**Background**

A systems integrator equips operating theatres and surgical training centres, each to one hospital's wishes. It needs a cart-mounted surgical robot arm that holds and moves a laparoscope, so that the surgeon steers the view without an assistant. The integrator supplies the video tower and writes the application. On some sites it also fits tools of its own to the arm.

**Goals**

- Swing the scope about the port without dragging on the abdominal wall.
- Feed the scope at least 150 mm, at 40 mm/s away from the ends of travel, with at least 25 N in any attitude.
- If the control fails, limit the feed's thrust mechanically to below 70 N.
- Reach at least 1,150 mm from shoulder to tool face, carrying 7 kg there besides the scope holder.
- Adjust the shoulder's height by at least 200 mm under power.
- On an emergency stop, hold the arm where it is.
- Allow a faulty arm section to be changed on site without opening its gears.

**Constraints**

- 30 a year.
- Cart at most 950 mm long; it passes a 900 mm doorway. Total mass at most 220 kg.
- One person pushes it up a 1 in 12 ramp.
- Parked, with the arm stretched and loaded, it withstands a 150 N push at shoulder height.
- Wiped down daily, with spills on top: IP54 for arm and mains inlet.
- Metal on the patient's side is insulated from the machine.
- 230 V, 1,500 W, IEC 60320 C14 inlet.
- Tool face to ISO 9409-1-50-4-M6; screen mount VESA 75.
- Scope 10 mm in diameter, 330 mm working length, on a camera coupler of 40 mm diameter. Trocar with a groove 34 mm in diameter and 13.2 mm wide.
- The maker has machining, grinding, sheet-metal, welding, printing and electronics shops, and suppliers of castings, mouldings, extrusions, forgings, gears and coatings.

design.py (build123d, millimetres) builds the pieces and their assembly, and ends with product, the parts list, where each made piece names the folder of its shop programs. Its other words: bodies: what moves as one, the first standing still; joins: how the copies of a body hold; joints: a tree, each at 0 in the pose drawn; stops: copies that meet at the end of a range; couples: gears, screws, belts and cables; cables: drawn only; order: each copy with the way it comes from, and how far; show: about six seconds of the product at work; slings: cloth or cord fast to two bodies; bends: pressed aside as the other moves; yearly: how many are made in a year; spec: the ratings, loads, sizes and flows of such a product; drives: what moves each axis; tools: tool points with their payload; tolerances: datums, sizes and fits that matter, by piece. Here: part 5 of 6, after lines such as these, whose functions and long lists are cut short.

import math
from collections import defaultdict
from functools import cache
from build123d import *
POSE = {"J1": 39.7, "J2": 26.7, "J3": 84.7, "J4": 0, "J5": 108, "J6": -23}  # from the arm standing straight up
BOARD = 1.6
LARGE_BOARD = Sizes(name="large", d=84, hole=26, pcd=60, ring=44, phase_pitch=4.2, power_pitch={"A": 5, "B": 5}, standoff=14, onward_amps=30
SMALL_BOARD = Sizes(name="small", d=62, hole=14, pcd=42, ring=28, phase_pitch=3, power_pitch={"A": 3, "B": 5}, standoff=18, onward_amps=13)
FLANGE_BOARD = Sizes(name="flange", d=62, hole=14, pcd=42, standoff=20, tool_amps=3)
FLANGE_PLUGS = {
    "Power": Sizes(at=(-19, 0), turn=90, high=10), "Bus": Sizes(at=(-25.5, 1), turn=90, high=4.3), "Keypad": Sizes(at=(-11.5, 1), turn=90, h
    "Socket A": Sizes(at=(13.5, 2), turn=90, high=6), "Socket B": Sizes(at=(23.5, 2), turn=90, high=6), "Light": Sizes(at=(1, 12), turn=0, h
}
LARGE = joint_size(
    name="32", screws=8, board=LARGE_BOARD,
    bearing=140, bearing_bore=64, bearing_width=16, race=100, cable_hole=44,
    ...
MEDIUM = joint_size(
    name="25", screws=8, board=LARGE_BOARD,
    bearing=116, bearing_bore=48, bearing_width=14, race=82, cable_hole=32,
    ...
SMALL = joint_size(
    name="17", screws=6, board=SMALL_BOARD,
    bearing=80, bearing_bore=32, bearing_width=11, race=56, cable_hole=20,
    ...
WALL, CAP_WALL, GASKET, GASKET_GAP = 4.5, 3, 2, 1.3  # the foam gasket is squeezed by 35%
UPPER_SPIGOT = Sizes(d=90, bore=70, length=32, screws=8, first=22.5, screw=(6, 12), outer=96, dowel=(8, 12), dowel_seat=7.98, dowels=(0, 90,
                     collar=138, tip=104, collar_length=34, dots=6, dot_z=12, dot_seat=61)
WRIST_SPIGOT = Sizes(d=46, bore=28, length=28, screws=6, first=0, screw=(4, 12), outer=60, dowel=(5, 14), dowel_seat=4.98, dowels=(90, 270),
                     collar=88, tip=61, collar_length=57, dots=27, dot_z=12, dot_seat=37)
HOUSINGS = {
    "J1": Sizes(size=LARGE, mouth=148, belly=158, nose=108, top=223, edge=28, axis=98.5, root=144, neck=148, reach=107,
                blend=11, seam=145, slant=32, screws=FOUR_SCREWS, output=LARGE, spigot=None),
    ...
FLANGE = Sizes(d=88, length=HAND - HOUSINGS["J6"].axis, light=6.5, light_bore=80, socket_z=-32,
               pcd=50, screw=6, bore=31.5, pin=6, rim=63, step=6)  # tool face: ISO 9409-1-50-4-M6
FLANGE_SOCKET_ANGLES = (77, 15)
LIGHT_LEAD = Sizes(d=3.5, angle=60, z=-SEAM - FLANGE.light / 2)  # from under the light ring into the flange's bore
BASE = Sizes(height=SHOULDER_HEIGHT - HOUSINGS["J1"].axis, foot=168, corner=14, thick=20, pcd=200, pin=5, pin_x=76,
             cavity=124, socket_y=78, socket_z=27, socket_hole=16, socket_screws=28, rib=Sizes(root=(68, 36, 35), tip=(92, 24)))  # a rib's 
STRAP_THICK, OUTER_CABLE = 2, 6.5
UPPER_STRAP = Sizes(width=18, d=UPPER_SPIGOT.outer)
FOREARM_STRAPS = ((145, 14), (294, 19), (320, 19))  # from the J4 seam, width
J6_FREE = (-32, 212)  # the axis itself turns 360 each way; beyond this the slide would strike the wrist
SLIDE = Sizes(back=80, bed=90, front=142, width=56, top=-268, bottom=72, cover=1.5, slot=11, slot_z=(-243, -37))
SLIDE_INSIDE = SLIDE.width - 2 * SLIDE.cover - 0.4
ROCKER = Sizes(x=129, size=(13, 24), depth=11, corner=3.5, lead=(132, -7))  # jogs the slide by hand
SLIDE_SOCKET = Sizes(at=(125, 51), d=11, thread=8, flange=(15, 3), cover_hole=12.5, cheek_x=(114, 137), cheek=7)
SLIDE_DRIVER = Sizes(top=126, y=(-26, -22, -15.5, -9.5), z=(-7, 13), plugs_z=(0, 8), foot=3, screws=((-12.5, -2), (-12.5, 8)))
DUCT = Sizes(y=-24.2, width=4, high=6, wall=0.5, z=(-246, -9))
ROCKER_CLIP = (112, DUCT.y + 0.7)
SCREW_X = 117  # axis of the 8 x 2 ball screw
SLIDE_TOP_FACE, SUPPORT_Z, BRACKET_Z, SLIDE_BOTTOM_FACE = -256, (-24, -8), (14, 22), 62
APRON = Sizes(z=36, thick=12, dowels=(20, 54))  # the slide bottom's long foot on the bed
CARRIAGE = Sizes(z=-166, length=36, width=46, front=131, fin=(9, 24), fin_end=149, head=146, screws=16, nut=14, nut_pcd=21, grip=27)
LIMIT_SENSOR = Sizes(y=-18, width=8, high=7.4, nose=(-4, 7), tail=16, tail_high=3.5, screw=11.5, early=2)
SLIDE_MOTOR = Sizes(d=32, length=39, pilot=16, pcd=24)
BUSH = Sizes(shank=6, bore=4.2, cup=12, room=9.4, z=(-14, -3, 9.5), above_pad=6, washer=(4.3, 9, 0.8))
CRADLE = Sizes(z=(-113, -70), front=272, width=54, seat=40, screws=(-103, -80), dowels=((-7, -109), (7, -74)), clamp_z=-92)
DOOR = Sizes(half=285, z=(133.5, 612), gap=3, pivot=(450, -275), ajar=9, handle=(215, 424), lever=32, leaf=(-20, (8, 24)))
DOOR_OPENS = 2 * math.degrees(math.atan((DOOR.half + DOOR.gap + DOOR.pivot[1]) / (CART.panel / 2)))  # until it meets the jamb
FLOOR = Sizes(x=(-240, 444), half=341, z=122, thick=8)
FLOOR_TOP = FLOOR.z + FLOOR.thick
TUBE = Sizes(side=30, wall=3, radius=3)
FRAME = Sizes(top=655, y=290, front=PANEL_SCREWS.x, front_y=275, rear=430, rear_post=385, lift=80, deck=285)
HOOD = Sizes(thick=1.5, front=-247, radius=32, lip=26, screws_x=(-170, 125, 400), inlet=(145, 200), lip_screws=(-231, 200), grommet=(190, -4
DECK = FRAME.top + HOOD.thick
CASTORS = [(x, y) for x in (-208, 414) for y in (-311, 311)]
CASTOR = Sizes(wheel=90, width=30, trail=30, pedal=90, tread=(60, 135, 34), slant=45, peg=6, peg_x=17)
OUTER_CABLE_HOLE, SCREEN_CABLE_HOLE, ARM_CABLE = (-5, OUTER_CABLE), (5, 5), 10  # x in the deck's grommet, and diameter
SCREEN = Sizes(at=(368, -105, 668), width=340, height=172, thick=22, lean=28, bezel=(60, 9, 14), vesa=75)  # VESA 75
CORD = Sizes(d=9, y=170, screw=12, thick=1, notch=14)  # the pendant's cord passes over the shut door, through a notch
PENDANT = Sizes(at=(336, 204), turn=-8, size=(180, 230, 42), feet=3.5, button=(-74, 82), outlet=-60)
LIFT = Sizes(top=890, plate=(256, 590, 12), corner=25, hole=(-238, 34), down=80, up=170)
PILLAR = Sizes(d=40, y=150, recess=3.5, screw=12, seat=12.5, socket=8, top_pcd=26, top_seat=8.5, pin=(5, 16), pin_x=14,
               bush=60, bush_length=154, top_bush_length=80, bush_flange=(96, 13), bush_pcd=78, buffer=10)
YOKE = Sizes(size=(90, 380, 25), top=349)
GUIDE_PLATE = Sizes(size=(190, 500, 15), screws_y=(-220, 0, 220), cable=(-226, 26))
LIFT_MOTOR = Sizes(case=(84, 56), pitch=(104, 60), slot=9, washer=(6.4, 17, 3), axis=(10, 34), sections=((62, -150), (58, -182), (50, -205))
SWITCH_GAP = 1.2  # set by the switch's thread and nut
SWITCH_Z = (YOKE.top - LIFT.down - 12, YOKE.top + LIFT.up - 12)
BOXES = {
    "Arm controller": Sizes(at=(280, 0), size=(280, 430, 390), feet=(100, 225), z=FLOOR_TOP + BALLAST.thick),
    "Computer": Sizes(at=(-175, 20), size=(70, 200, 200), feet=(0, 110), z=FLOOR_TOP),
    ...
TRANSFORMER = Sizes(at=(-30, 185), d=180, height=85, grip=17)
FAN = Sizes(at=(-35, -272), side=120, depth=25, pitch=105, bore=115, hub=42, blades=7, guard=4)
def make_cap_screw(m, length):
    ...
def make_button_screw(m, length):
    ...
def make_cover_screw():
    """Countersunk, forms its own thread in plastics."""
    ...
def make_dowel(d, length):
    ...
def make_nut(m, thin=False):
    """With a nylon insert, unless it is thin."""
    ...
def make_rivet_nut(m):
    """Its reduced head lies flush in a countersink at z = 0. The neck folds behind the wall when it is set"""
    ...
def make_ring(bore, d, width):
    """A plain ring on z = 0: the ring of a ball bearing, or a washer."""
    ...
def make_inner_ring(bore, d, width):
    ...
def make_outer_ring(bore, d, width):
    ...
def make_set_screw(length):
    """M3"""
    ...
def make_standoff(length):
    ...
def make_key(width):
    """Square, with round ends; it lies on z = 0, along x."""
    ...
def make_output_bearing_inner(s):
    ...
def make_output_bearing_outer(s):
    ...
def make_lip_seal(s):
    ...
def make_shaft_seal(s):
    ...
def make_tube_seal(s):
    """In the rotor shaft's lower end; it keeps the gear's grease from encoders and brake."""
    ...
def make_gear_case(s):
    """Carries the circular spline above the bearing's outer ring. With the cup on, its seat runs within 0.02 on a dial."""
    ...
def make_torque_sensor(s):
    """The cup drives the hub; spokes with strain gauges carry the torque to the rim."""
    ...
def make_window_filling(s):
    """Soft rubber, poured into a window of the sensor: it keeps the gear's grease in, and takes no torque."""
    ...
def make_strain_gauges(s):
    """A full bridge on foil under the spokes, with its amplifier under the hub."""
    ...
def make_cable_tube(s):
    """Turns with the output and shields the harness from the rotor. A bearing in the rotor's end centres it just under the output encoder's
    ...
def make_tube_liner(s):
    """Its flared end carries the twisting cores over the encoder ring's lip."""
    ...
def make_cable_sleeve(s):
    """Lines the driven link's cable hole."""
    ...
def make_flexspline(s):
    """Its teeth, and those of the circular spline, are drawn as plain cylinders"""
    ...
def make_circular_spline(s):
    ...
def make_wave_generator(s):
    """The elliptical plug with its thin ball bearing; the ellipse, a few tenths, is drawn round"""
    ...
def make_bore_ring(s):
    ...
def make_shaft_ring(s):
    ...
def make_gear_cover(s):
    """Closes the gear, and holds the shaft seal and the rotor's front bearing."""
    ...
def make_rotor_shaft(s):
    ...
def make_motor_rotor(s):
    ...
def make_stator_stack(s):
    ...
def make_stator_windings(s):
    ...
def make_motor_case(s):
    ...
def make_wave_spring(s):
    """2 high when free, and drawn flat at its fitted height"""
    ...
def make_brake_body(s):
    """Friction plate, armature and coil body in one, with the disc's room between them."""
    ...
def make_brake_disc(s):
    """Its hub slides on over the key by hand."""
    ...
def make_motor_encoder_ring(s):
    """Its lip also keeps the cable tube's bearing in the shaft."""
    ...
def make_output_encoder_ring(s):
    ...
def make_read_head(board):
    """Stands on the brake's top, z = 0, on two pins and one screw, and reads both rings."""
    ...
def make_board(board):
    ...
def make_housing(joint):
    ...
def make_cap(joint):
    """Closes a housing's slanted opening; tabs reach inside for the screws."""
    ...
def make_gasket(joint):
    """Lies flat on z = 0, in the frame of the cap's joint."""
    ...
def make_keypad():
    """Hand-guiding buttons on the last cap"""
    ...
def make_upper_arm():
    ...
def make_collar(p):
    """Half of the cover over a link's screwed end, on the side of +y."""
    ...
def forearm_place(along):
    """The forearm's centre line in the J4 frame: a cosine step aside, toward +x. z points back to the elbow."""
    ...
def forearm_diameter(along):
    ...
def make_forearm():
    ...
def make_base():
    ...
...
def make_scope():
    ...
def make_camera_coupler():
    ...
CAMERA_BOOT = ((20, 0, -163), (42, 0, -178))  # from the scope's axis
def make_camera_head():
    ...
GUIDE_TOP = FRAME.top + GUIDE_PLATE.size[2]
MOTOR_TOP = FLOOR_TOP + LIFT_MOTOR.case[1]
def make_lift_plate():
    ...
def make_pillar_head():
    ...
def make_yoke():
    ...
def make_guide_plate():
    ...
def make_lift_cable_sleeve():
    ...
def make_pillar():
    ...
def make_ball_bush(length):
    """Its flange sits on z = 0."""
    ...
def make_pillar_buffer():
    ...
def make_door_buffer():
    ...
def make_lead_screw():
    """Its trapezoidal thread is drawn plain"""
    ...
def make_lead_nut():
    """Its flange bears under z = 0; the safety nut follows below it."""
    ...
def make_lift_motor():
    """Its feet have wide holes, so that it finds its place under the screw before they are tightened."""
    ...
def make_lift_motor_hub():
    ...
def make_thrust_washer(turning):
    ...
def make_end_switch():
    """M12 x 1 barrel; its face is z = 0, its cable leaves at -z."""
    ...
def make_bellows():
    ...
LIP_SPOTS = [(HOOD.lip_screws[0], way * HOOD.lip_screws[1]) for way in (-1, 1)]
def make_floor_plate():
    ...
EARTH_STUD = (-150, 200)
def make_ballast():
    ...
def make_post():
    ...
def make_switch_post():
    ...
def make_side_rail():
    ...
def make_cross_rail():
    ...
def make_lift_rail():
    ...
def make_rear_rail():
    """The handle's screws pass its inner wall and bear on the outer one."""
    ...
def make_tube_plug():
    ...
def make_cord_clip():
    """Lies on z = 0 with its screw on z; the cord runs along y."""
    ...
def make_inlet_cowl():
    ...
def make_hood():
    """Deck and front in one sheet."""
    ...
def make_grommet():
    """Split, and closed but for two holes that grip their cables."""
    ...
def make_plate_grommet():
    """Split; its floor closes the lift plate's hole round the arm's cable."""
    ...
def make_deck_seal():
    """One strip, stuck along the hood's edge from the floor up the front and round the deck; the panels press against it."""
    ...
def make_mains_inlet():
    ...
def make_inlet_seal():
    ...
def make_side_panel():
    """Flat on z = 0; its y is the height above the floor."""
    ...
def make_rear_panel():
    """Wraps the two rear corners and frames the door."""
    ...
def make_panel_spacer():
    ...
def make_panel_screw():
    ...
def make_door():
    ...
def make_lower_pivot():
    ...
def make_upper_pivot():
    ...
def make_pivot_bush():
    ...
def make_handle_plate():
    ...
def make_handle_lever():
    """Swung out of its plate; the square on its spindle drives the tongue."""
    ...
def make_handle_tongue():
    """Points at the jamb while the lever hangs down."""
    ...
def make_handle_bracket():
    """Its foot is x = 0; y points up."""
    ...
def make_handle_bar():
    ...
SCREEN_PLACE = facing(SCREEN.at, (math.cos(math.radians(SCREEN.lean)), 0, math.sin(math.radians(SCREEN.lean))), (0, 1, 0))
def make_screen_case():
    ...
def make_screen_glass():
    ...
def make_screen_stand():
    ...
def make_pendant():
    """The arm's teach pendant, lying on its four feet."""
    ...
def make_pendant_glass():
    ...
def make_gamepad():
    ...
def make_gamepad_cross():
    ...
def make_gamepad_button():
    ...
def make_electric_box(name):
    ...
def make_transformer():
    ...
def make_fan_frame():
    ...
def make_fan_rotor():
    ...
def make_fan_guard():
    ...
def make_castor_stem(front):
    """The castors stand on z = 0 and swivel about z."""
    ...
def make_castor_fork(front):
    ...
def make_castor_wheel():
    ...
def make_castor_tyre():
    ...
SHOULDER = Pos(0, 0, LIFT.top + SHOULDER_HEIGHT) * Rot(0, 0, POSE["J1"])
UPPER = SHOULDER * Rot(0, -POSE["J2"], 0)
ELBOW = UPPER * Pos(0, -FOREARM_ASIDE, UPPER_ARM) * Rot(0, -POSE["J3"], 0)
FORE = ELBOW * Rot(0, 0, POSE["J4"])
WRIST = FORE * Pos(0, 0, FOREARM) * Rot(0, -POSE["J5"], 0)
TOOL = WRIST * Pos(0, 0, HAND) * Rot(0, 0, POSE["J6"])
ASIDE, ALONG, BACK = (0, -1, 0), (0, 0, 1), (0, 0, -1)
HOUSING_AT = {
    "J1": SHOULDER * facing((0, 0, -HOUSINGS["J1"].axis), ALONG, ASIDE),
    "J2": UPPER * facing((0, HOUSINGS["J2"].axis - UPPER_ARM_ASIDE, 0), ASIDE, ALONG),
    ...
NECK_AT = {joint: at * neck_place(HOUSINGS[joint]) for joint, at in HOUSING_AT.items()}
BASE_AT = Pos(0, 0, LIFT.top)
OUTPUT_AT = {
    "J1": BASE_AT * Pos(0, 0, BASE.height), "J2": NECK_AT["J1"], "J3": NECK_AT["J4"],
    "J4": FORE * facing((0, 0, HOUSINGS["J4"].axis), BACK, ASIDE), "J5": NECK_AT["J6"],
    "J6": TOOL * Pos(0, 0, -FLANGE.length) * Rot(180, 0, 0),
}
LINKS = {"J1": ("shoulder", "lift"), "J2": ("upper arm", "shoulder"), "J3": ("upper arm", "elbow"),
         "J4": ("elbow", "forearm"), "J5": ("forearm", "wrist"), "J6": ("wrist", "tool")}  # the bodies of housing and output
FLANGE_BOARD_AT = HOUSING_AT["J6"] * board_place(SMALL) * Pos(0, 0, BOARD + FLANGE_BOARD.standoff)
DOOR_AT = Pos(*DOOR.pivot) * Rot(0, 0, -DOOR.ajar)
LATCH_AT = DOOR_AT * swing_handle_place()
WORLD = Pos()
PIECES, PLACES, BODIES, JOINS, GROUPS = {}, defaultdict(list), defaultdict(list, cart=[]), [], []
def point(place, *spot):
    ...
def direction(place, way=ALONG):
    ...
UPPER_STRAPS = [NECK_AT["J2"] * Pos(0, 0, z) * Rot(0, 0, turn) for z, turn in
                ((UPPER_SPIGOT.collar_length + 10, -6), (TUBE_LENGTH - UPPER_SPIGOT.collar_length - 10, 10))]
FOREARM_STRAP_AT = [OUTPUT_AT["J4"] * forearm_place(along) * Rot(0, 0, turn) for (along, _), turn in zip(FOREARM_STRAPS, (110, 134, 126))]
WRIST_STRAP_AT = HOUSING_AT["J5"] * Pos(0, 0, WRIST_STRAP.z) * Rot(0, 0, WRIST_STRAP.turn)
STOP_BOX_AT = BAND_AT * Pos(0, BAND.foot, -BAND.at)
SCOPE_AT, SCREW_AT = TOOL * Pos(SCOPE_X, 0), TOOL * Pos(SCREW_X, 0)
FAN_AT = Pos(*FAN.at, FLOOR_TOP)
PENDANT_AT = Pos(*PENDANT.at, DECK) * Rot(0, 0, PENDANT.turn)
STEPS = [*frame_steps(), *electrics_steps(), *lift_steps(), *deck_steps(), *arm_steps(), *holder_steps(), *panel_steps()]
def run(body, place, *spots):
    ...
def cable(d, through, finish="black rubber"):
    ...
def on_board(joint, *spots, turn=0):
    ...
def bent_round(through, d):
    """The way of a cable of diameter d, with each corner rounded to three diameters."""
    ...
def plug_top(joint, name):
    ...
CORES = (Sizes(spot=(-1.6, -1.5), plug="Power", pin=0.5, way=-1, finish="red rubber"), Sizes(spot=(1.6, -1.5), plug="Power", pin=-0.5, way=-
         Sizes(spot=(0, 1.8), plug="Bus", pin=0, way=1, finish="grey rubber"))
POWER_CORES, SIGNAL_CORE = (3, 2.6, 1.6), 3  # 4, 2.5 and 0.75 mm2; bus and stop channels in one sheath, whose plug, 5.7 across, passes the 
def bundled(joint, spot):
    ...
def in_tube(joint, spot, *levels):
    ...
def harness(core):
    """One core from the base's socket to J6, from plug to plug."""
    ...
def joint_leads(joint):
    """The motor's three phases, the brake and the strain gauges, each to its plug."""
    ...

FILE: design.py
def flange_leads():
    """All but the keypad's, which comes down from the cap, come up through the flange board's middle: power and bus from J6's board, and the leads of sockets and light ring from the cable tube."""
    def onto(name, spot, d, pin=0.0):
        (x, y), z = FLANGE_PLUGS[name].at, BOARD + FLANGE_PLUGS[name].high
        return run("wrist", FLANGE_BOARD_AT, (*spot, z + 3 * d + 1), (x, y + pin, z + 3 * d + 1), (x, y + pin, z))

    leads = []
    for core, d, spot in zip(CORES, (1.6, 1.6, SIGNAL_CORE), ((-4.5, 0), (-4.2, -2), (-2.8, 2.8))):
        (x, y, z), pin = plug_top("J6", f"{core.plug} A"), core.pin * SMALL_BOARD.power_pitch["A"]
        way = on_board("J6", (x, y + pin, z), (x, y + pin, z + 3 * d + 1), (*spot, z + 3 * d + 1)) + onto(core.plug, spot, d, pin)
        leads.append(cable(d, bent_round(way, d), core.finish))

    def from_flange(name, d, angle, start, spot, pin=0.0):
        way = (run("tool", OUTPUT_AT["J6"] * Rot(0, 0, angle), start, (SMALL.cable_hole / 2, *start[1:]))
               + in_tube("J6", spot, start[2], SMALL.sensor_z, SMALL.motor_z, SMALL.encoder_z) + onto(name, bundled("J6", spot), d, pin))
        return cable(d, bent_round(way, d), "grey rubber")

    for core, name, angle in zip(CORES, ("Socket A", "Socket B"), FLANGE_SOCKET_ANGLES):
        leads.append(from_flange(name, 2.5, angle, (FLANGE.d / 2 - 7, 0, FLANGE.socket_z), core.spot))
    (x, y), radius = CORES[2].spot, FLANGE.light_bore / 2 + 2.5
    for u, v in grid(1.2, 1.2):  # 24 V and the three colours
        leads.append(from_flange("Light", 0.9, LIGHT_LEAD.angle, (radius, u, LIGHT_LEAD.z + v), (x + u, y + v), v))
    keypad = run("wrist", HOUSING_AT["J6"], (0, 0, HOUSINGS["J6"].top - CAP_WALL - 2)) + run("wrist", FLANGE_BOARD_AT, (-4, 0, 19), (*FLANGE_PLUGS["Keypad"].at, 17),
                                                                                          (*FLANGE_PLUGS["Keypad"].at, BOARD + FLANGE_PLUGS["Keypad"].high))
    return [*leads, cable(1.5, keypad, "grey rubber")]


def arm_cables():
    return [*(length for core in CORES for length in harness(core)), *flange_leads(), *(lead for joint in HOUSINGS for lead in joint_leads(joint))]


def under_strap(body, place, d):
    return run(body, place, *((d / 2 + OUTER_CABLE / 2 + 0.3, 0, z) for z in (9, -7)))

def slide_cables():
    """To the slide driver's plugs: from socket and motor past the motor's bracket, and from sensors and rocker switch through the duct."""
    (x, z), (upper, lower), y, s = SLIDE_SOCKET.at, SLIDE_DRIVER.plugs_z, DUCT.y, LIMIT_SENSOR
    behind = SLIDE_SOCKET.cheek + SLIDE_SOCKET.flange[1] / 2 - SLIDE_INSIDE / 2
    socket = [[(x + aside, behind, z - SLIDE_SOCKET.flange[0] / 2), (x + aside, behind, APRON.z - 3), (x + aside - 2.5, y, BRACKET_Z[1] + 2), (x + aside - 2.5, y, lower)]
              for aside in (-1.5, 1.5)]  # supply and bus
    motor = [[(SCREW_X - aside, -SLIDE_MOTOR.d / 2 + 0.3, APRON.z - 4), (SCREW_X - aside, y, APRON.z - 4), (SCREW_X - aside, y, lower)] for aside in (0, 3)]  # power and encoder
    levels = [SLIDE.bed + DUCT.wall + rise for rise in (2.4, 0.8, 4.1)]
    sensors = [[(SLIDE.bed + s.tail_high / 2, s.y, at + s.tail), (SLIDE.bed + s.tail_high / 2, s.y, at + s.tail + 2.5), (level, y, at + s.tail + 8.5), (level, y, upper)]
               for at, level in zip(SENSOR_Z, levels)]
    (high, aside), face = ROCKER.lead, SLIDE_TOP_FACE + 4.5
    rocker = [[(high + step, aside, SLIDE.top - 5), (high + step, aside, face), (high - 5 + step, ROCKER_CLIP[1] - step, face), (levels[2], ROCKER_CLIP[1] - step, face),
               (levels[2], y - step, DUCT.z[0]), (levels[2], y - step, upper)] for step in (-1, 0, 1)]
    leads = ((2.6, "black rubber", (*socket, *motor)), (1.5, "grey rubber", sensors), (0.9, "grey rubber", rocker))
    return [cable(d, bent_round(run("tool", TOOL, *way), d), finish) for d, finish, ways in leads for way in ways]


def box_top(name, dx=0, dy=0):
    return BOXES[name].at[0] + dx, BOXES[name].at[1] + dy, BOXES[name].z + BOXES[name].size[2]


def above(spot, rise=25):
    return spot[0], spot[1], spot[2] + rise


def outside_cables():
    gland = lambda way, out: run("forearm", STOP_BOX_AT, box_gland(way, out))
    straps = [spot for place, (along, _) in zip(FOREARM_STRAP_AT, FOREARM_STRAPS) for spot in under_strap("forearm", place, forearm_diameter(along) + 0.9)]
    clip_x, clip_z = SLIDE.back + 22, SLIDE.top - 7
    beside = lambda along, turn: run("forearm", OUTPUT_AT["J4"] * forearm_place(along) * Rot(0, 0, turn), (forearm_diameter(along) / 2 + 6, 0, 0))
    to_slide = [*gland(-1, 0), *gland(-1, 10), *straps[:2], *beside(195, 135), *beside(245, 145), *straps[2:],
                *run("forearm", OUTPUT_AT["J4"], (146, 46, -372)), *run("forearm", WRIST_STRAP_AT, (84, -13, 34), (66, -5, 20)),
                *(spot for z in (7, -7) for spot in run("forearm", WRIST_STRAP_AT, (wrist_diameter(z) / 2 + OUTER_CABLE / 2 + 0.3, 0, z))),
                *run("wrist", WRIST, (-72, -20, 30), (-62, 62, 30), (0, 95, -20)),
                *run("tool", TOOL, (55, 85, -215), (clip_x - 8, 52, clip_z + 4), (clip_x, 25, clip_z), (clip_x, -25, clip_z), (clip_x - 2, -36, clip_z + 3), (clip_x - 8, -42, clip_z + 25), (96, -40, -170),
                     (122, -39, -50), *((SLIDE_SOCKET.at[0], -37.2, SLIDE_SOCKET.at[1] - out) for out in (50, 24)))]
    low, high = (under_strap("upper arm", place, UPPER_STRAP.d) for place in UPPER_STRAPS)
    gx, gy = HOOD.grommet[0] + OUTER_CABLE_HOLE[0], HOOD.grommet[1]
    to_cart = [*gland(1, 0), *gland(1, 12), *run("elbow", OUTPUT_AT["J4"], (-6, 62, 2), (34, 52, 8), (58, 10, 16), (54, -34, 32), (24, -65, 68), (-16, -68, 103), (-32, -56, 148), (-24, -44, 185)),
               *run("upper arm", UPPER, (107, -20, 642), (139, -60, 578), (153, -130, 511), (134, -175, 492), (62, -250, 518)),
               *run("upper arm", NECK_AT["J2"], (78, 22, 412), (64, 12, 398)), *high, *run("upper arm", NECK_AT["J2"], (54, 1, 278), (55, 10, 176), (54, 10, 112)), *low,
               *run("upper arm", NECK_AT["J2"], (61, -8, 29), (78, -22, 16)), *run("upper arm", UPPER, (-58, -290, 100), (-123, -315, 58)),
               *run("cart", WORLD, *SLACK, (gx - 30, gy - 110, DECK + 6), (gx - 8, gy - 52, DECK + 24), (gx, gy - 22, DECK + 29), (gx, gy - 5, DECK + 19), (gx, gy, DECK + 4),
                    (gx, gy, DECK - 8), (gx - 8, gy + 6, 612), (gx - 30, gy + 20, 582), (120, -18, 550), above(box_top("Terminal box"), 200), box_top("Terminal box"))]
    boot = Vector(CAMERA_BOOT[1]) - Vector(CAMERA_BOOT[0])
    start = Vector(7, 0, CRADLE.z[0] - 41) + boot.normalized() * 42
    camera = run("carriage", SCOPE_AT, start, start + boot, (88, 0, -192), (92, 4, -140), (64, 12, -30), (46, 22, 70), (14, 28, 170))
    return [cable(OUTER_CABLE, to_slide), cable(OUTER_CABLE, to_cart), cable(6, camera), cable(10, camera[:3])]  # the last is the camera cable's bend relief


# The outside cable's slack, hanging in two loops down the cart's side
SLACK = [(33, -305, 945), (-5, -325, 869), (-67, -345, 744), (-125, -360, 635), (-142, -362, 553), (-116, -362, 492), (-55, -362, 491), (13, -362, 546), (64, -364, 649),
         (119, -370, 685), (185, -370, 677), (202, -370, 634), (160, -370, 588), (96, -370, 566), (46, -372, 583), (48, -373, 626), (78, -360, 672), (122, -325, 678),
         (140, -270, DECK + 6)]


def cart_cables():
    def lead(d, start, *rest, finish="black rubber"):
        *between, end = rest
        return cable(d, run("cart", WORLD, start, above(start), *between, above(end), end), finish)

    coil = lambda dx, dy: (TRANSFORMER.at[0] + dx, TRANSFORMER.at[1] + dy, FLOOR_TOP + TRANSFORMER.height)
    (inlet_y, inlet_z), hole, lower = HOOD.inlet, LIFT.hole[0], GUIDE_PLATE.cable[0]
    gx, gy, (motor_x, motor_z) = HOOD.grommet[0] + SCREEN_CABLE_HOLE[0], HOOD.grommet[1], LIFT_MOTOR.axis
    screen_socket, cord = point(SCREEN_PLACE, 95, 45, -SCREEN.thick), FRAME.top - TUBE.side - CORD.thick - CORD.d / 2
    arm = [*run("lift", BASE_AT, (0, -BASE.socket_y - 134, BASE.socket_z), (0, hole + 8, BASE.socket_z - 9), (0, hole, -4), (0, hole, -14), (0, hole + 2, -50)),
           *run("cart", WORLD, (30, lower + 2, 760), (0, lower, GUIDE_TOP + 10), (0, lower, 600), (30, -250, 400), (90, -235, 300), (110, -200, 400), (BOXES["Arm controller"].at[0] - 140, -180, 460))]
    return [cable(ARM_CABLE, arm),
            cable(7, run("cart", WORLD, (HOOD.front + 34, inlet_y, inlet_z), (-160, inlet_y, 225), (-110, 195, 232), coil(-60, 5))),
            cable(3, run("cart", WORLD, (HOOD.front + 34, inlet_y + 8, inlet_z - 15), (-180, 205, 160), (EARTH_STUD[0] - 8, EARTH_STUD[1], FLOOR_TOP + 1)), "#7fae2a rubber"),
            cable(3, run("cart", WORLD, (EARTH_STUD[0] - 4, EARTH_STUD[1] - 7, FLOOR_TOP + 1.5), (-190, 185, 145), (LIP_SPOTS[1][0] + 7, LIP_SPOTS[1][1], FLOOR_TOP + 3.5)), "#7fae2a rubber"),
            cable(7, run("cart", WORLD, coil(45, 45), (60, 240, 235), (110, 215, 240), (BOXES["Arm controller"].at[0] - 140, 195, 240))),
            cable(7, run("cart", WORLD, coil(-55, -25), (-115, 135, 240), (-122, 0, 300), (-135, -130, 350), above(box_top("Power supply", 10, 20)), box_top("Power supply", 10, 20))),
            lead(5, box_top("Power supply", -10, 30), box_top("Computer", -10, -70)),
            lead(5, box_top("Power supply", 0, -30), (-80, -255, 300), (60, -215, 275), box_top("Safety relay", 0, -30)),
            lead(5, box_top("Safety relay", 0, 30), box_top("Axis driver", 0, -45)),
            lead(4, box_top("Terminal box", 12, -12), (112, -48, 262), (108, -85, 280), box_top("Safety relay", 12, 15), finish="yellow rubber"),
            lead(OUTER_CABLE, box_top("Terminal box", 12, 12), (112, 12, 270), (108, 55, 295), box_top("Axis driver", 12, -15)),
            cable(5, run("cart", WORLD, box_top("Safety relay", 12, 0), (112, -130, 280), (BOXES["Arm controller"].at[0] - 140, -130, 310))),
            cable(5, run("cart", WORLD, box_top("Computer", 10, 70), (-150, 110, 400), (-60, 235, 420), (80, 215, 420), (BOXES["Arm controller"].at[0] - 140, 170, 420))),
            lead(5, box_top("Computer", -10, 85), (-160, 130, 390), (-60, 225, 400), (60, 215, 380), box_top("Axis driver", 0, 45), finish="#3f8f4a rubber"),
            cable(5, run("cart", WORLD, (70, 70, 200), (60, 64, 201), (58, 20, 205), (62, -60, 195), (motor_x + 31, -120, FLOOR_TOP + motor_z))),
            cable(4, run("cart", WORLD, (70, 85, 185), (56, 72, 186), (54, 20, 190), (57, -70, 182), (56, -165, 172), (motor_x + 25, -193, FLOOR_TOP + motor_z)), "grey rubber"),
            *(cable(3, run("cart", WORLD, (-YOKE.size[0] / 2 - SWITCH_GAP - 62, 0, z), (-124, 8, z - 10), (-128, 60, 200), (-60, 75, 150), (69.5, 80, 160))) for z in SWITCH_Z),
            cable(5, run("cart", WORLD, screen_socket, (270, -10, 684), (gx + 20, gy + 4, DECK + 24), (gx + 4, gy, DECK + 16), (gx, gy, DECK + 4), (gx, gy, DECK - 8), (gx - 15, gy - 10, 600), (110, -225, 580), (-100, -240, 520),
                         above(box_top("Computer", 10, -40), 60), box_top("Computer", 10, -40))),
            cable(CORD.d, run("cart", PENDANT_AT, (PENDANT.outlet, -PENDANT.size[1] / 2 - 12, 18), (PENDANT.outlet + 8, -PENDANT.size[1] / 2 - 22, 14), (PENDANT.outlet + 24, -PENDANT.size[1] / 2 - 16, 12), (20, -PENDANT.size[1] / 2 - 6, 14),
                       (70, -PENDANT.size[1] / 2 - 6, 15))
                  + run("cart", WORLD, (450, 82, 676), (490, 108, 690), (516, 130, 689), (528, 150, 660), (508, 166, 628), *((x, CORD.y, cord) for x in (470, 450, 430, 410)),
                        (372, CORD.y, 598), (352, CORD.y, 560), box_top("Arm controller", 70, CORD.y))),
            cable(3, run("cart", WORLD, (FAN.at[0] - FAN.side / 2, FAN.at[1], FLOOR_TOP + 12), (-118, -262, 170), (-130, -225, 325), above(box_top("Power supply", 15, -10)),
                         box_top("Power supply", 15, -10)))]


# ================================================================ joints
def hinge(name, on, moves, place, way=ALONG, **more):
    return {"name": name, "type": "hinge", "on": on, "moves": moves, "at": point(place), "axis": direction(place, way), **more}


def arm_axis(joint, on, moves, link, way, limits=(-360, 360)):
    return {**hinge(joint, on, moves, link, way, range=[limit - POSE[joint] for limit in limits]), "at": point(HOUSING_AT[joint])}


# Each range but J6's is that of the axis alone; J6's stops where the slide would strike the wrist. In use the controller also keeps the links clear of each other and of the cart,
# and spares the outside cable whole turns
JOINTS = [
    {"name": "lift", "type": "slide", "on": "cart", "moves": "lift", "at": [0, PILLAR.y, FRAME.top], "axis": [0, 0, 1], "range": [-LIFT.down, LIFT.up]},
    hinge("lift screw", "cart", "lift screw", Pos(0, 0, MOTOR_TOP)),
    arm_axis("J1", "lift", "shoulder", SHOULDER, ALONG), arm_axis("J2", "shoulder", "upper arm", UPPER, ASIDE),
    arm_axis("J3", "upper arm", "elbow", ELBOW, ASIDE, (-160, 160)), arm_axis("J4", "elbow", "forearm", FORE, ALONG),
    arm_axis("J5", "forearm", "wrist", WRIST, ASIDE), arm_axis("J6", "wrist", "tool", TOOL, ALONG, J6_FREE),
    *(hinge(f"{joint} rotor", LINKS[joint][0], f"{joint} rotor", HOUSING_AT[joint] * Pos(0, 0, h.size.motor_z)) for joint, h in HOUSINGS.items()),
    {"name": "insertion", "type": "slide", "on": "tool", "moves": "carriage", "at": point(TOOL, SLIDE.bed + 5, 0, CARRIAGE.z), "axis": direction(TOOL), "range": list(INSERTION)},
    hinge("slide screw", "tool", "slide screw", SCREW_AT * Pos(0, 0, SUPPORT_Z[0])),
    hinge("fan", "cart", "fan", FAN_AT * Pos(0, 0, FAN.depth / 2)),
    hinge("door", "cart", "door", DOOR_AT * Pos(0, 0, DOOR.z[0]), BACK, range=[-DOOR.ajar, DOOR_OPENS - DOOR.ajar], after={"latch": -90}),
    hinge("latch", "door", "latch", LATCH_AT),  # its quarter-turn stops and the catch of the folded lever are inside it
    *(joint for k, (x, y) in enumerate(CASTORS, 1) for joint in (
        hinge(f"castor {k}", "cart", f"castor {k}", Pos(x, y, FLOOR.z - 16)),
        hinge(f"wheel {k}", f"castor {k}", f"wheel {k}", Pos(x + CASTOR.trail, y, CASTOR.wheel / 2), (0, 1, 0)))),
]

if __name__ == "__main__":
    assembly = Compound(children=[
        *[at * make_floor_plate() for at in PLACES["Floor plate"]],  # Floor plate
        *[at * make_post() for at in PLACES["Post"]],  # Post
        *[at * make_side_rail() for at in PLACES["Side rail"]],  # Side rail
        *[at * make_cross_rail() for at in PLACES["Cross rail"]],  # Cross rail
        *[at * make_lift_rail() for at in PLACES["Lift rail"]],  # Lift rail
        *[at * make_rear_rail() for at in PLACES["Rear rail"]],  # Rear rail
        *[at * make_switch_post() for at in PLACES["Switch post"]],  # Switch post
        *[at * make_ballast() for at in PLACES["Ballast"]],  # Ballast
        *[at * make_yoke() for at in PLACES["Yoke"]],  # Yoke
        *[at * make_guide_plate() for at in PLACES["Guide plate"]],  # Guide plate
        *[at * make_pillar_head() for at in PLACES["Pillar head"]],  # Pillar head
        *[at * make_hood() for at in PLACES["Hood"]],  # Hood
        *[at * make_inlet_cowl() for at in PLACES["Inlet cowl"]],  # Inlet cowl
        *[at * make_screen_stand() for at in PLACES["Screen stand"]],  # Screen stand
        *[at * make_lift_plate() for at in PLACES["Lift plate"]],  # Lift plate
        *[at * make_base() for at in PLACES["Base"]],  # Base
        *[at * make_housing("J1") for at in PLACES["J1 housing"]],  # J1 housing
        *[at * make_gear_case(LARGE) for at in PLACES["Gear case 32"]],  # Gear case 32
        *[at * make_torque_sensor(LARGE) for at in PLACES["Torque sensor 32"]],  # Torque sensor 32
        *[at * make_cable_tube(LARGE) for at in PLACES["Cable tube 32"]],  # Cable tube 32
        *[at * make_gear_cover(LARGE) for at in PLACES["Gear cover 32"]],  # Gear cover 32
        *[at * make_rotor_shaft(LARGE) for at in PLACES["Rotor shaft 32"]],  # Rotor shaft 32
        *[at * make_motor_case(LARGE) for at in PLACES["Motor case 32"]],  # Motor case 32
        *[at * make_board(LARGE_BOARD) for at in PLACES["Drive board large"]],  # Drive board large
        *[at * make_gasket("J1") for at in PLACES["J1 gasket"]],  # J1 gasket
        *[at * make_cap("J1") for at in PLACES["J1 cap"]],  # J1 cap
        *[at * make_housing("J2") for at in PLACES["J2 housing"]],  # J2 housing
        *[at * make_gasket("J2") for at in PLACES["J2 gasket"]],  # J2 gasket
        *[at * make_cap("J2") for at in PLACES["J2 cap"]],  # J2 cap
        *[at * make_upper_arm() for at in PLACES["Upper arm"]],  # Upper arm
        *[at * make_forearm() for at in PLACES["Forearm"]],  # Forearm
        *[at * make_housing("J4") for at in PLACES["J4 housing"]],  # J4 housing
        *[at * make_gear_case(SMALL) for at in PLACES["Gear case 17"]],  # Gear case 17
        *[at * make_torque_sensor(SMALL) for at in PLACES["Torque sensor 17"]],  # Torque sensor 17
        *[at * make_cable_tube(SMALL) for at in PLACES["Cable tube 17"]],  # Cable tube 17
        *[at * make_gear_cover(SMALL) for at in PLACES["Gear cover 17"]],  # Gear cover 17
        *[at * make_rotor_shaft(SMALL) for at in PLACES["Rotor shaft 17"]],  # Rotor shaft 17
        *[at * make_motor_case(SMALL) for at in PLACES["Motor case 17"]],  # Motor case 17
        *[at * make_board(SMALL_BOARD) for at in PLACES["Drive board small"]],  # Drive board small
        *[at * make_board(FLANGE_BOARD) for at in PLACES["Flange board"]],  # Flange board
        *[at * make_gasket("J4") for at in PLACES["J4 gasket"]],  # J4 gasket
        *[at * make_cap("J4") for at in PLACES["J4 cap"]],  # J4 cap
        *[at * make_housing("J3") for at in PLACES["J3 housing"]],  # J3 housing
        *[at * make_gear_case(MEDIUM) for at in PLACES["Gear case 25"]],  # Gear case 25
        *[at * make_torque_sensor(MEDIUM) for at in PLACES["Torque sensor 25"]],  # Torque sensor 25
        *[at * make_cable_tube(MEDIUM) for at in PLACES["Cable tube 25"]],  # Cable tube 25
        *[at * make_gear_cover(MEDIUM) for at in PLACES["Gear cover 25"]],  # Gear cover 25
        *[at * make_rotor_shaft(MEDIUM) for at in PLACES["Rotor shaft 25"]],  # Rotor shaft 25
        *[at * make_motor_case(MEDIUM) for at in PLACES["Motor case 25"]],  # Motor case 25
        *[at * make_gasket("J3") for at in PLACES["J3 gasket"]],  # J3 gasket
        *[at * make_cap("J3") for at in PLACES["J3 cap"]],  # J3 cap
        *[at * make_tool_flange() for at in PLACES["Tool flange"]],  # Tool flange
        *[at * make_housing("J6") for at in PLACES["J6 housing"]],  # J6 housing
        *[at * make_gasket("J6") for at in PLACES["J6 gasket"]],  # J6 gasket
        *[at * make_cap("J6") for at in PLACES["J6 cap"]],  # J6 cap
        *[at * make_housing("J5") for at in PLACES["J5 housing"]],  # J5 housing
        *[at * make_gasket("J5") for at in PLACES["J5 gasket"]],  # J5 gasket
        *[at * make_cap("J5") for at in PLACES["J5 cap"]],  # J5 cap
        *[at * make_collar(UPPER_SPIGOT) for at in PLACES["Upper arm collar"]],  # Upper arm collar
        *[at * make_collar(WRIST_SPIGOT) for at in PLACES["Wrist collar"]],  # Wrist collar
        *[at * make_stop_hanger() for at in PLACES["Stop hanger"]],  # Stop hanger
        *[at * make_carriage() for at in PLACES["Carriage"]],  # Carriage
        *[at * make_sensor_flag() for at in PLACES["Sensor flag"]],  # Sensor flag
        *[at * make_slide_top() for at in PLACES["Slide top"]],  # Slide top
        *[at * make_slide_bed() for at in PLACES["Slide bed"]],  # Slide bed
        *[at * make_motor_bracket() for at in PLACES["Motor bracket"]],  # Motor bracket
        *[at * make_slide_cover() for at in PLACES["Slide cover"]],  # Slide cover
        *[at * make_slide_bottom() for at in PLACES["Slide bottom"]],  # Slide bottom
        *[at * make_mount_block() for at in PLACES["Mount block"]],  # Mount block
        *[at * make_adapter_plate() for at in PLACES["Adapter plate"]],  # Adapter plate
        *[at * make_carriage_head() for at in PLACES["Carriage head"]],  # Carriage head
        *[at * make_coupler_pad() for at in PLACES["Coupler pad"]],  # Coupler pad
        *[at * make_coupler_block() for at in PLACES["Coupler block"]],  # Coupler block
        *[at * make_guide_foot() for at in PLACES["Guide foot"]],  # Guide foot
        *[at * make_guide_pad() for at in PLACES["Guide pad"]],  # Guide pad
        *[at * make_guide_block() for at in PLACES["Guide block"]],  # Guide block
        *[at * make_scope_cradle() for at in PLACES["Scope cradle"]],  # Scope cradle
        *[at * make_scope_arm() for at in PLACES["Scope arm"]],  # Scope arm
        *[at * make_trocar_clip() for at in PLACES["Trocar clip"]],  # Trocar clip
        *[at * make_insulating_bush() for at in PLACES["Insulating bush"]],  # Insulating bush
        *[at * make_grip_plate() for at in PLACES["Grip plate"]],  # Grip plate
        *[at * make_scope_stay() for at in PLACES["Scope stay"]],  # Scope stay
        *[at * make_door() for at in PLACES["Door"]],  # Door
        *[at * make_handle_bar() for at in PLACES["Handle bar"]],  # Handle bar
        *[at * make_handle_bracket() for at in PLACES["Handle bracket"]],  # Handle bracket
        *[at * make_rear_panel() for at in PLACES["Rear panel"]],  # Rear panel
        *[at * make_side_panel() for at in PLACES["Side panel"]],  # Side panel
        *[at * make_tube_plug() for at in PLACES["Tube plug"]],  # Tube plug
        *[at * make_castor_stem(front=True) for at in PLACES["Front castor stem"]],  # Front castor stem
        *[at * make_castor_fork(front=True) for at in PLACES["Front castor fork"]],  # Front castor fork
        *[at * make_castor_wheel() for at in PLACES["Front castor wheel"]],  # Front castor wheel
        *[at * make_castor_tyre() for at in PLACES["Front castor tyre"]],  # Front castor tyre
        *[at * make_castor_stem(front=False) for at in PLACES["Castor stem"]],  # Castor stem
        *[at * make_castor_fork(front=False) for at in PLACES["Castor fork"]],  # Castor fork
        *[at * make_castor_wheel() for at in PLACES["Castor wheel"]],  # Castor wheel
        *[at * make_castor_tyre() for at in PLACES["Castor tyre"]],  # Castor tyre
        *[at * make_end_switch() for at in PLACES["End switch"]],  # End switch
        *[at * make_nut(12, thin=True) for at in PLACES["Switch nut"]],  # Switch nut
        *[at * make_ring(5.3, 12, 1) for at in PLACES["Earth tag"]],  # Earth tag
        *[at * make_electric_box("Axis driver") for at in PLACES["Axis driver"]],  # Axis driver
        *[at * make_electric_box("Terminal box") for at in PLACES["Terminal box"]],  # Terminal box
        *[at * make_electric_box("Safety relay") for at in PLACES["Safety relay"]],  # Safety relay
        *[at * make_electric_box("Power supply") for at in PLACES["Power supply"]],  # Power supply
        *[at * make_electric_box("Computer") for at in PLACES["Computer"]],  # Computer
        *[at * make_electric_box("Arm controller") for at in PLACES["Arm controller"]],  # Arm controller
        *[at * make_transformer() for at in PLACES["Transformer"]],  # Transformer
        *[at * make_fan_frame() for at in PLACES["Fan frame"]],  # Fan frame
        *[at * make_fan_rotor() for at in PLACES["Fan rotor"]],  # Fan rotor
        *[at * make_fan_guard() for at in PLACES["Fan guard"]],  # Fan guard
        *[at * make_lift_motor() for at in PLACES["Lift motor"]],  # Lift motor
        *[at * make_lift_motor_hub() for at in PLACES["Lift motor hub"]],  # Lift motor hub
        *[at * make_thrust_washer(False) for at in PLACES["Thrust bearing housing washer"]],  # Thrust bearing housing washer
        *[at * make_thrust_washer(True) for at in PLACES["Thrust bearing shaft washer"]],  # Thrust bearing shaft washer
        *[at * make_lead_screw() for at in PLACES["Lead screw"]],  # Lead screw
        *[at * make_lead_nut() for at in PLACES["Lead nut"]],  # Lead nut
        *[at * make_pillar() for at in PLACES["Pillar"]],  # Pillar
        *[at * make_pillar_buffer() for at in PLACES["Pillar buffer"]],  # Pillar buffer
        *[at * make_inner_ring(12, 28, 8) for at in PLACES["Bearing 6001 inner ring"]],  # Bearing 6001 inner ring
        *[at * make_outer_ring(12, 28, 8) for at in PLACES["Bearing 6001 outer ring"]],  # Bearing 6001 outer ring
        *[at * make_lift_cable_sleeve() for at in PLACES["Lift cable sleeve"]],  # Lift cable sleeve
        *[at * make_ball_bush(PILLAR.bush_length) for at in PLACES["Ball bush"]],  # Ball bush
        *[at * make_ball_bush(PILLAR.top_bush_length) for at in PLACES["Top ball bush"]],  # Top ball bush
        *[at * make_ring(*LIFT_MOTOR.washer) for at in PLACES["Wide washer M6"]],  # Wide washer M6
        *[at * make_mains_inlet() for at in PLACES["Mains inlet"]],  # Mains inlet
        *[at * make_inlet_seal() for at in PLACES["Inlet seal"]],  # Inlet seal
        *[at * make_grommet() for at in PLACES["Grommet"]],  # Grommet
        *[at * make_plate_grommet() for at in PLACES["Plate grommet"]],  # Plate grommet
        *[at * make_deck_seal() for at in PLACES["Deck seal"]],  # Deck seal
        *[at * make_screen_case() for at in PLACES["Screen case"]],  # Screen case
        *[at * make_screen_glass() for at in PLACES["Screen glass"]],  # Screen glass
        *[at * make_bellows() for at in PLACES["Bellows"]],  # Bellows
        *[at * make_arm_socket() for at in PLACES["Arm socket"]],  # Arm socket
        *[at * make_arm_plug() for at in PLACES["Arm plug"]],  # Arm plug
        *[at * make_output_bearing_outer(LARGE) for at in PLACES["Output bearing 32 outer ring"]],  # Output bearing 32 outer ring
        *[at * make_output_bearing_inner(LARGE) for at in PLACES["Output bearing 32 inner ring"]],  # Output bearing 32 inner ring
        *[at * make_lip_seal(LARGE) for at in PLACES["Lip seal 32"]],  # Lip seal 32
        *[at * make_strain_gauges(LARGE) for at in PLACES["Strain gauges 32"]],  # Strain gauges 32
        *[at * make_flexspline(LARGE) for at in PLACES["Flexspline 32"]],  # Flexspline 32
        *[at * make_circular_spline(LARGE) for at in PLACES["Circular spline 32"]],  # Circular spline 32
        *[at * make_wave_generator(LARGE) for at in PLACES["Wave generator 32"]],  # Wave generator 32
        *[at * make_shaft_seal(LARGE) for at in PLACES["Shaft seal 32"]],  # Shaft seal 32
        *[at * make_tube_seal(LARGE) for at in PLACES["Tube seal 32"]],  # Tube seal 32
        *[at * make_window_filling(LARGE) for at in PLACES["Window filling 32"]],  # Window filling 32
        *[at * make_motor_rotor(LARGE) for at in PLACES["Motor rotor 32"]],  # Motor rotor 32
        *[at * make_inner_ring(30, 42, 7) for at in PLACES["Bearing 6806 inner ring"]],  # Bearing 6806 inner ring
        *[at * make_outer_ring(30, 42, 7) for at in PLACES["Bearing 6806 outer ring"]],  # Bearing 6806 outer ring
        *[at * make_stator_stack(LARGE) for at in PLACES["Stator stack 32"]],  # Stator stack 32
        *[at * make_stator_windings(LARGE) for at in PLACES["Stator windings 32"]],  # Stator windings 32
        *[at * make_wave_spring(LARGE) for at in PLACES["Wave spring 32"]],  # Wave spring 32
        *[at * make_bore_ring(LARGE) for at in PLACES["Bore ring 32"]],  # Bore ring 32
        *[at * make_shaft_ring(LARGE) for at in PLACES["Shaft ring 32"]],  # Shaft ring 32
        *[at * make_brake_body(LARGE) for at in PLACES["Brake body 32"]],  # Brake body 32
        *[at * make_brake_disc(LARGE) for at in PLACES["Brake disc 32"]],  # Brake disc 32
        *[at * make_motor_encoder_ring(LARGE) for at in PLACES["Motor encoder ring 32"]],  # Motor encoder ring 32

        *[at * make_output_encoder_ring(LARGE) for at in PLACES["Output encoder ring 32"]],  # Output encoder ring 32
        *[at * make_read_head(LARGE_BOARD) for at in PLACES["Read head large"]],  # Read head large
        *[at * make_cable_sleeve(LARGE) for at in PLACES["Cable sleeve 32"]],  # Cable sleeve 32
        *[at * make_standoff(LARGE_BOARD.standoff) for at in PLACES["Standoff"]],  # Standoff
        *[at * make_standoff(SMALL_BOARD.standoff) for at in PLACES["Long standoff"]],  # Long standoff
        *[at * make_standoff(FLANGE_BOARD.standoff) for at in PLACES["Flange standoff"]],  # Flange standoff
        *[at * make_tube_liner(SMALL) for at in PLACES["Tube liner"]],  # Tube liner
        *[at * make_cover_screw() for at in PLACES["Cover screw"]],  # Cover screw
        *[at * make_output_bearing_outer(SMALL) for at in PLACES["Output bearing 17 outer ring"]],  # Output bearing 17 outer ring
        *[at * make_output_bearing_inner(SMALL) for at in PLACES["Output bearing 17 inner ring"]],  # Output bearing 17 inner ring
        *[at * make_lip_seal(SMALL) for at in PLACES["Lip seal 17"]],  # Lip seal 17
        *[at * make_strain_gauges(SMALL) for at in PLACES["Strain gauges 17"]],  # Strain gauges 17
        *[at * make_flexspline(SMALL) for at in PLACES["Flexspline 17"]],  # Flexspline 17
        *[at * make_circular_spline(SMALL) for at in PLACES["Circular spline 17"]],  # Circular spline 17
        *[at * make_wave_generator(SMALL) for at in PLACES["Wave generator 17"]],  # Wave generator 17
        *[at * make_shaft_seal(SMALL) for at in PLACES["Shaft seal 17"]],  # Shaft seal 17
        *[at * make_tube_seal(SMALL) for at in PLACES["Tube seal 17"]],  # Tube seal 17
        *[at * make_window_filling(SMALL) for at in PLACES["Window filling 17"]],  # Window filling 17
        *[at * make_motor_rotor(SMALL) for at in PLACES["Motor rotor 17"]],  # Motor rotor 17
        *[at * make_inner_ring(17, 26, 5) for at in PLACES["Bearing 6803 inner ring"]],  # Bearing 6803 inner ring
        *[at * make_outer_ring(17, 26, 5) for at in PLACES["Bearing 6803 outer ring"]],  # Bearing 6803 outer ring
        *[at * make_inner_ring(10, 15, 4) for at in PLACES["Bearing 6700 inner ring"]],  # Bearing 6700 inner ring
        *[at * make_outer_ring(10, 15, 4) for at in PLACES["Bearing 6700 outer ring"]],  # Bearing 6700 outer ring
        *[at * make_stator_stack(SMALL) for at in PLACES["Stator stack 17"]],  # Stator stack 17
        *[at * make_stator_windings(SMALL) for at in PLACES["Stator windings 17"]],  # Stator windings 17
        *[at * make_wave_spring(SMALL) for at in PLACES["Wave spring 17"]],  # Wave spring 17
        *[at * make_bore_ring(SMALL) for at in PLACES["Bore ring 17"]],  # Bore ring 17
        *[at * make_shaft_ring(SMALL) for at in PLACES["Shaft ring 17"]],  # Shaft ring 17
        *[at * make_brake_body(SMALL) for at in PLACES["Brake body 17"]],  # Brake body 17
        *[at * make_brake_disc(SMALL) for at in PLACES["Brake disc 17"]],  # Brake disc 17
        *[at * make_motor_encoder_ring(SMALL) for at in PLACES["Motor encoder ring 17"]],  # Motor encoder ring 17
        *[at * make_output_encoder_ring(SMALL) for at in PLACES["Output encoder ring 17"]],  # Output encoder ring 17
        *[at * make_read_head(SMALL_BOARD) for at in PLACES["Read head small"]],  # Read head small
        *[at * make_cable_sleeve(SMALL) for at in PLACES["Cable sleeve 17"]],  # Cable sleeve 17
        *[at * make_output_bearing_outer(MEDIUM) for at in PLACES["Output bearing 25 outer ring"]],  # Output bearing 25 outer ring
        *[at * make_output_bearing_inner(MEDIUM) for at in PLACES["Output bearing 25 inner ring"]],  # Output bearing 25 inner ring
        *[at * make_lip_seal(MEDIUM) for at in PLACES["Lip seal 25"]],  # Lip seal 25
        *[at * make_strain_gauges(MEDIUM) for at in PLACES["Strain gauges 25"]],  # Strain gauges 25
        *[at * make_flexspline(MEDIUM) for at in PLACES["Flexspline 25"]],  # Flexspline 25
        *[at * make_circular_spline(MEDIUM) for at in PLACES["Circular spline 25"]],  # Circular spline 25
        *[at * make_wave_generator(MEDIUM) for at in PLACES["Wave generator 25"]],  # Wave generator 25
        *[at * make_shaft_seal(MEDIUM) for at in PLACES["Shaft seal 25"]],  # Shaft seal 25
        *[at * make_tube_seal(MEDIUM) for at in PLACES["Tube seal 25"]],  # Tube seal 25
        *[at * make_window_filling(MEDIUM) for at in PLACES["Window filling 25"]],  # Window filling 25
        *[at * make_motor_rotor(MEDIUM) for at in PLACES["Motor rotor 25"]],  # Motor rotor 25
        *[at * make_inner_ring(25, 37, 7) for at in PLACES["Bearing 6805 inner ring"]],  # Bearing 6805 inner ring
        *[at * make_outer_ring(25, 37, 7) for at in PLACES["Bearing 6805 outer ring"]],  # Bearing 6805 outer ring
        *[at * make_inner_ring(15, 21, 4) for at in PLACES["Bearing 6702 inner ring"]],  # Bearing 6702 inner ring
        *[at * make_outer_ring(15, 21, 4) for at in PLACES["Bearing 6702 outer ring"]],  # Bearing 6702 outer ring
        *[at * make_stator_stack(MEDIUM) for at in PLACES["Stator stack 25"]],  # Stator stack 25
        *[at * make_stator_windings(MEDIUM) for at in PLACES["Stator windings 25"]],  # Stator windings 25
        *[at * make_wave_spring(MEDIUM) for at in PLACES["Wave spring 25"]],  # Wave spring 25
        *[at * make_bore_ring(MEDIUM) for at in PLACES["Bore ring 25"]],  # Bore ring 25
        *[at * make_shaft_ring(MEDIUM) for at in PLACES["Shaft ring 25"]],  # Shaft ring 25
        *[at * make_brake_body(MEDIUM) for at in PLACES["Brake body 25"]],  # Brake body 25
        *[at * make_brake_disc(MEDIUM) for at in PLACES["Brake disc 25"]],  # Brake disc 25
        *[at * make_motor_encoder_ring(MEDIUM) for at in PLACES["Motor encoder ring 25"]],  # Motor encoder ring 25
        *[at * make_output_encoder_ring(MEDIUM) for at in PLACES["Output encoder ring 25"]],  # Output encoder ring 25
        *[at * make_cable_sleeve(MEDIUM) for at in PLACES["Cable sleeve 25"]],  # Cable sleeve 25
        *[at * make_light_ring() for at in PLACES["Light ring"]],  # Light ring
        *[at * make_flange_socket() for at in PLACES["Tool socket"]],  # Tool socket
        *[at * make_keypad() for at in PLACES["Keypad"]],  # Keypad
        *[at * make_clamp_half(1) for at in PLACES["Near clamp half"]],  # Near clamp half
        *[at * make_clamp_half(-1) for at in PLACES["Far clamp half"]],  # Far clamp half
        *[at * make_stop_box() for at in PLACES["Stop box"]],  # Stop box
        *[at * make_box_button() for at in PLACES["Stop box button"]],  # Stop box button
        *[at * make_upper_arm_strap() for at in PLACES["Upper arm strap"]],  # Upper arm strap
        *[at * make_forearm_strap(0) for at in PLACES["Forearm strap A"]],  # Forearm strap A
        *[at * make_forearm_strap(1) for at in PLACES["Forearm strap B"]],  # Forearm strap B
        *[at * make_forearm_strap(2) for at in PLACES["Forearm strap C"]],  # Forearm strap C
        *[at * make_wrist_strap() for at in PLACES["Wrist strap"]],  # Wrist strap
        *[at * make_slide_rail() for at in PLACES["Slide rail"]],  # Slide rail
        *[at * make_slide_runner() for at in PLACES["Slide runner"]],  # Slide runner
        *[at * make_ball_screw() for at in PLACES["Ball screw"]],  # Ball screw
        *[at * make_ball_nut() for at in PLACES["Ball nut"]],  # Ball nut
        *[at * make_support_case() for at in PLACES["Support case"]],  # Support case
        *[at * make_support_sleeve() for at in PLACES["Support sleeve"]],  # Support sleeve
        *[at * make_coupling() for at in PLACES["Coupling"]],  # Coupling
        *[at * make_slide_motor() for at in PLACES["Slide motor"]],  # Slide motor
        *[at * make_slide_motor_shaft() for at in PLACES["Slide motor shaft"]],  # Slide motor shaft
        *[at * make_inner_ring(5, 16, 5) for at in PLACES["Bearing 625 inner ring"]],  # Bearing 625 inner ring
        *[at * make_outer_ring(5, 16, 5) for at in PLACES["Bearing 625 outer ring"]],  # Bearing 625 outer ring
        *[at * make_slide_buffer() for at in PLACES["Slide buffer"]],  # Slide buffer
        *[at * make_slot_lip(-1) for at in PLACES["Near slot lip"]],  # Near slot lip
        *[at * make_slot_lip(1) for at in PLACES["Far slot lip"]],  # Far slot lip
        *[at * make_rocker_switch() for at in PLACES["Rocker switch"]],  # Rocker switch
        *[at * make_slide_plug() for at in PLACES["Slide plug"]],  # Slide plug
        *[at * make_slide_socket() for at in PLACES["Slide socket"]],  # Slide socket
        *[at * make_slide_driver() for at in PLACES["Slide driver"]],  # Slide driver
        *[at * make_wire_duct() for at in PLACES["Wire duct"]],  # Wire duct
        *[at * make_wire_clip() for at in PLACES["Wire clip"]],  # Wire clip
        *[at * make_ring(*BUSH.washer) for at in PLACES["Washer M4"]],  # Washer M4
        *[at * make_cable_clip() for at in PLACES["Cable clip"]],  # Cable clip
        *[at * make_limit_sensor() for at in PLACES["Limit sensor"]],  # Limit sensor
        *[at * make_trocar() for at in PLACES["Trocar"]],  # Trocar
        *[at * make_scope() for at in PLACES["Scope"]],  # Scope
        *[at * make_camera_coupler() for at in PLACES["Camera coupler"]],  # Camera coupler
        *[at * make_camera_head() for at in PLACES["Camera head"]],  # Camera head
        *[at * make_clamping_lever() for at in PLACES["Clamping lever"]],  # Clamping lever
        *[at * make_thumb_screw() for at in PLACES["Thumb screw"]],  # Thumb screw
        *[at * make_pivot_bush() for at in PLACES["Pivot bush"]],  # Pivot bush
        *[at * make_handle_plate() for at in PLACES["Handle plate"]],  # Handle plate
        *[at * make_handle_lever() for at in PLACES["Handle lever"]],  # Handle lever
        *[at * make_handle_tongue() for at in PLACES["Handle tongue"]],  # Handle tongue
        *[at * make_lower_pivot() for at in PLACES["Lower pivot"]],  # Lower pivot
        *[at * make_upper_pivot() for at in PLACES["Upper pivot"]],  # Upper pivot
        *[at * make_door_buffer() for at in PLACES["Door buffer"]],  # Door buffer
        *[at * make_cord_clip() for at in PLACES["Cord clip"]],  # Cord clip
        *[at * make_panel_spacer() for at in PLACES["Panel spacer"]],  # Panel spacer
        *[at * make_panel_screw() for at in PLACES["Panel screw"]],  # Panel screw
        *[at * make_gamepad() for at in PLACES["Gamepad"]],  # Gamepad
        *[at * make_gamepad_cross() for at in PLACES["Gamepad cross"]],  # Gamepad cross
        *[at * make_gamepad_button() for at in PLACES["Gamepad button"]],  # Gamepad button
        *[at * make_pendant() for at in PLACES["Pendant"]],  # Pendant
        *[at * make_pendant_glass() for at in PLACES["Pendant glass"]],  # Pendant glass
        *[at * make_pendant_button() for at in PLACES["Pendant button"]],  # Pendant button
        *[at * make_rivet_nut(6) for at in PLACES["Rivet nut M6"]],  # Rivet nut M6
        *[at * make_rivet_nut(5) for at in PLACES["Rivet nut M5"]],  # Rivet nut M5
        *[at * make_rivet_nut(4) for at in PLACES["Rivet nut M4"]],  # Rivet nut M4
        *[at * make_nut(12) for at in PLACES["Lock nut M12"]],  # Lock nut M12
        *[at * make_cap_screw(5, 8) for at in PLACES["Screw M5x8"]],  # Screw M5x8
        *[at * make_cap_screw(5, 10) for at in PLACES["Screw M5x10"]],  # Screw M5x10
        *[at * make_cap_screw(5, 20) for at in PLACES["Screw M5x20"]],  # Screw M5x20
        *[at * make_cap_screw(8, 25) for at in PLACES["Screw M8x25"]],  # Screw M8x25
        *[at * make_cap_screw(4, 35) for at in PLACES["Screw M4x35"]],  # Screw M4x35
        *[at * make_cap_screw(12, 30) for at in PLACES["Screw M12x30"]],  # Screw M12x30
        *[at * make_cap_screw(6, 25) for at in PLACES["Screw M6x25"]],  # Screw M6x25
        *[at * make_cap_screw(6, 20) for at in PLACES["Screw M6x20"]],  # Screw M6x20
        *[at * make_cap_screw(6, 16) for at in PLACES["Screw M6x16"]],  # Screw M6x16
        *[at * make_cap_screw(6, 30) for at in PLACES["Screw M6x30"]],  # Screw M6x30
        *[at * make_button_screw(4, 10) for at in PLACES["Button screw M4x10"]],  # Button screw M4x10
        *[at * make_button_screw(5, 12) for at in PLACES["Button screw M5x12"]],  # Button screw M5x12
        *[at * make_nut(5) for at in PLACES["Lock nut M5"]],  # Lock nut M5
        *[at * make_button_screw(5, 16) for at in PLACES["Button screw M5x16"]],  # Button screw M5x16
        *[at * make_button_screw(5, 8) for at in PLACES["Button screw M5x8"]],  # Button screw M5x8
        *[at * make_dowel(5, 30) for at in PLACES["Dowel 5x30"]],  # Dowel 5x30
        *[at * make_cap_screw(8, 40) for at in PLACES["Screw M8x40"]],  # Screw M8x40
        *[at * make_cap_screw(3, 10) for at in PLACES["Screw M3x10"]],  # Screw M3x10
        *[at * make_cap_screw(5, 25) for at in PLACES["Screw M5x25"]],  # Screw M5x25
        *[at * make_dowel(5, 28) for at in PLACES["Dowel 5x28"]],  # Dowel 5x28
        *[at * make_cap_screw(6, 35) for at in PLACES["Screw M6x35"]],  # Screw M6x35
        *[at * make_cap_screw(8, 16) for at in PLACES["Screw M8x16"]],  # Screw M8x16
        *[at * make_cap_screw(5, 35) for at in PLACES["Screw M5x35"]],  # Screw M5x35
        *[at * make_cap_screw(3, 40) for at in PLACES["Screw M3x40"]],  # Screw M3x40
        *[at * make_cap_screw(3, 25) for at in PLACES["Screw M3x25"]],  # Screw M3x25
        *[at * make_cap_screw(3, 6) for at in PLACES["Screw M3x6"]],  # Screw M3x6
        *[at * make_cap_screw(3, 20) for at in PLACES["Screw M3x20"]],  # Screw M3x20
        *[at * make_dowel(3, 20) for at in PLACES["Dowel 3x20"]],  # Dowel 3x20
        *[at * make_cap_screw(4, 25) for at in PLACES["Screw M4x25"]],  # Screw M4x25
        *[at * make_cap_screw(4, 10) for at in PLACES["Screw M4x10"]],  # Screw M4x10
        *[at * make_cap_screw(3, 30) for at in PLACES["Screw M3x30"]],  # Screw M3x30
        *[at * make_dowel(4, 24) for at in PLACES["Dowel 4x24"]],  # Dowel 4x24
        *[at * make_cap_screw(5, 30) for at in PLACES["Screw M5x30"]],  # Screw M5x30
        *[at * make_cap_screw(6, 12) for at in PLACES["Screw M6x12"]],  # Screw M6x12
        *[at * make_cap_screw(4, 30) for at in PLACES["Screw M4x30"]],  # Screw M4x30
        *[at * make_button_screw(6, 12) for at in PLACES["Button screw M6x12"]],  # Button screw M6x12
        *[at * make_button_screw(4, 12) for at in PLACES["Button screw M4x12"]],  # Button screw M4x12
        *[at * make_set_screw(5) for at in PLACES["Set screw M3x5"]],  # Set screw M3x5
        *[at * make_set_screw(3) for at in PLACES["Set screw M3x3"]],  # Set screw M3x3
        *[at * make_key(3) for at in PLACES["Key 3x10"]],  # Key 3x10
        *[at * make_key(2) for at in PLACES["Key 2x10"]],  # Key 2x10
        *[at * make_dowel(8, 12) for at in PLACES["Dowel 8x12"]],  # Dowel 8x12
        *[at * make_dowel(5, 14) for at in PLACES["Dowel 5x14"]],  # Dowel 5x14
        *[at * make_dowel(5, 16) for at in PLACES["Dowel 5x16"]],  # Dowel 5x16
        *[at * make_cap_screw(3, 12) for at in PLACES["Screw M3x12"]],  # Screw M3x12
        *[at * make_cap_screw(4, 40) for at in PLACES["Screw M4x40"]],  # Screw M4x40
        *[at * make_button_screw(3, 8) for at in PLACES["Button screw M3x8"]],  # Button screw M3x8
        *[at * make_cap_screw(4, 16) for at in PLACES["Screw M4x16"]],  # Screw M4x16
        *[at * make_dowel(6, 14) for at in PLACES["Dowel 6x14"]],  # Dowel 6x14
        *[at * make_dowel(4, 12) for at in PLACES["Dowel 4x12"]],  # Dowel 4x12
        *[at * make_cap_screw(3, 16) for at in PLACES["Screw M3x16"]],  # Screw M3x16
        *[at * make_button_screw(4, 16) for at in PLACES["Button screw M4x16"]],  # Button screw M4x16
    ])
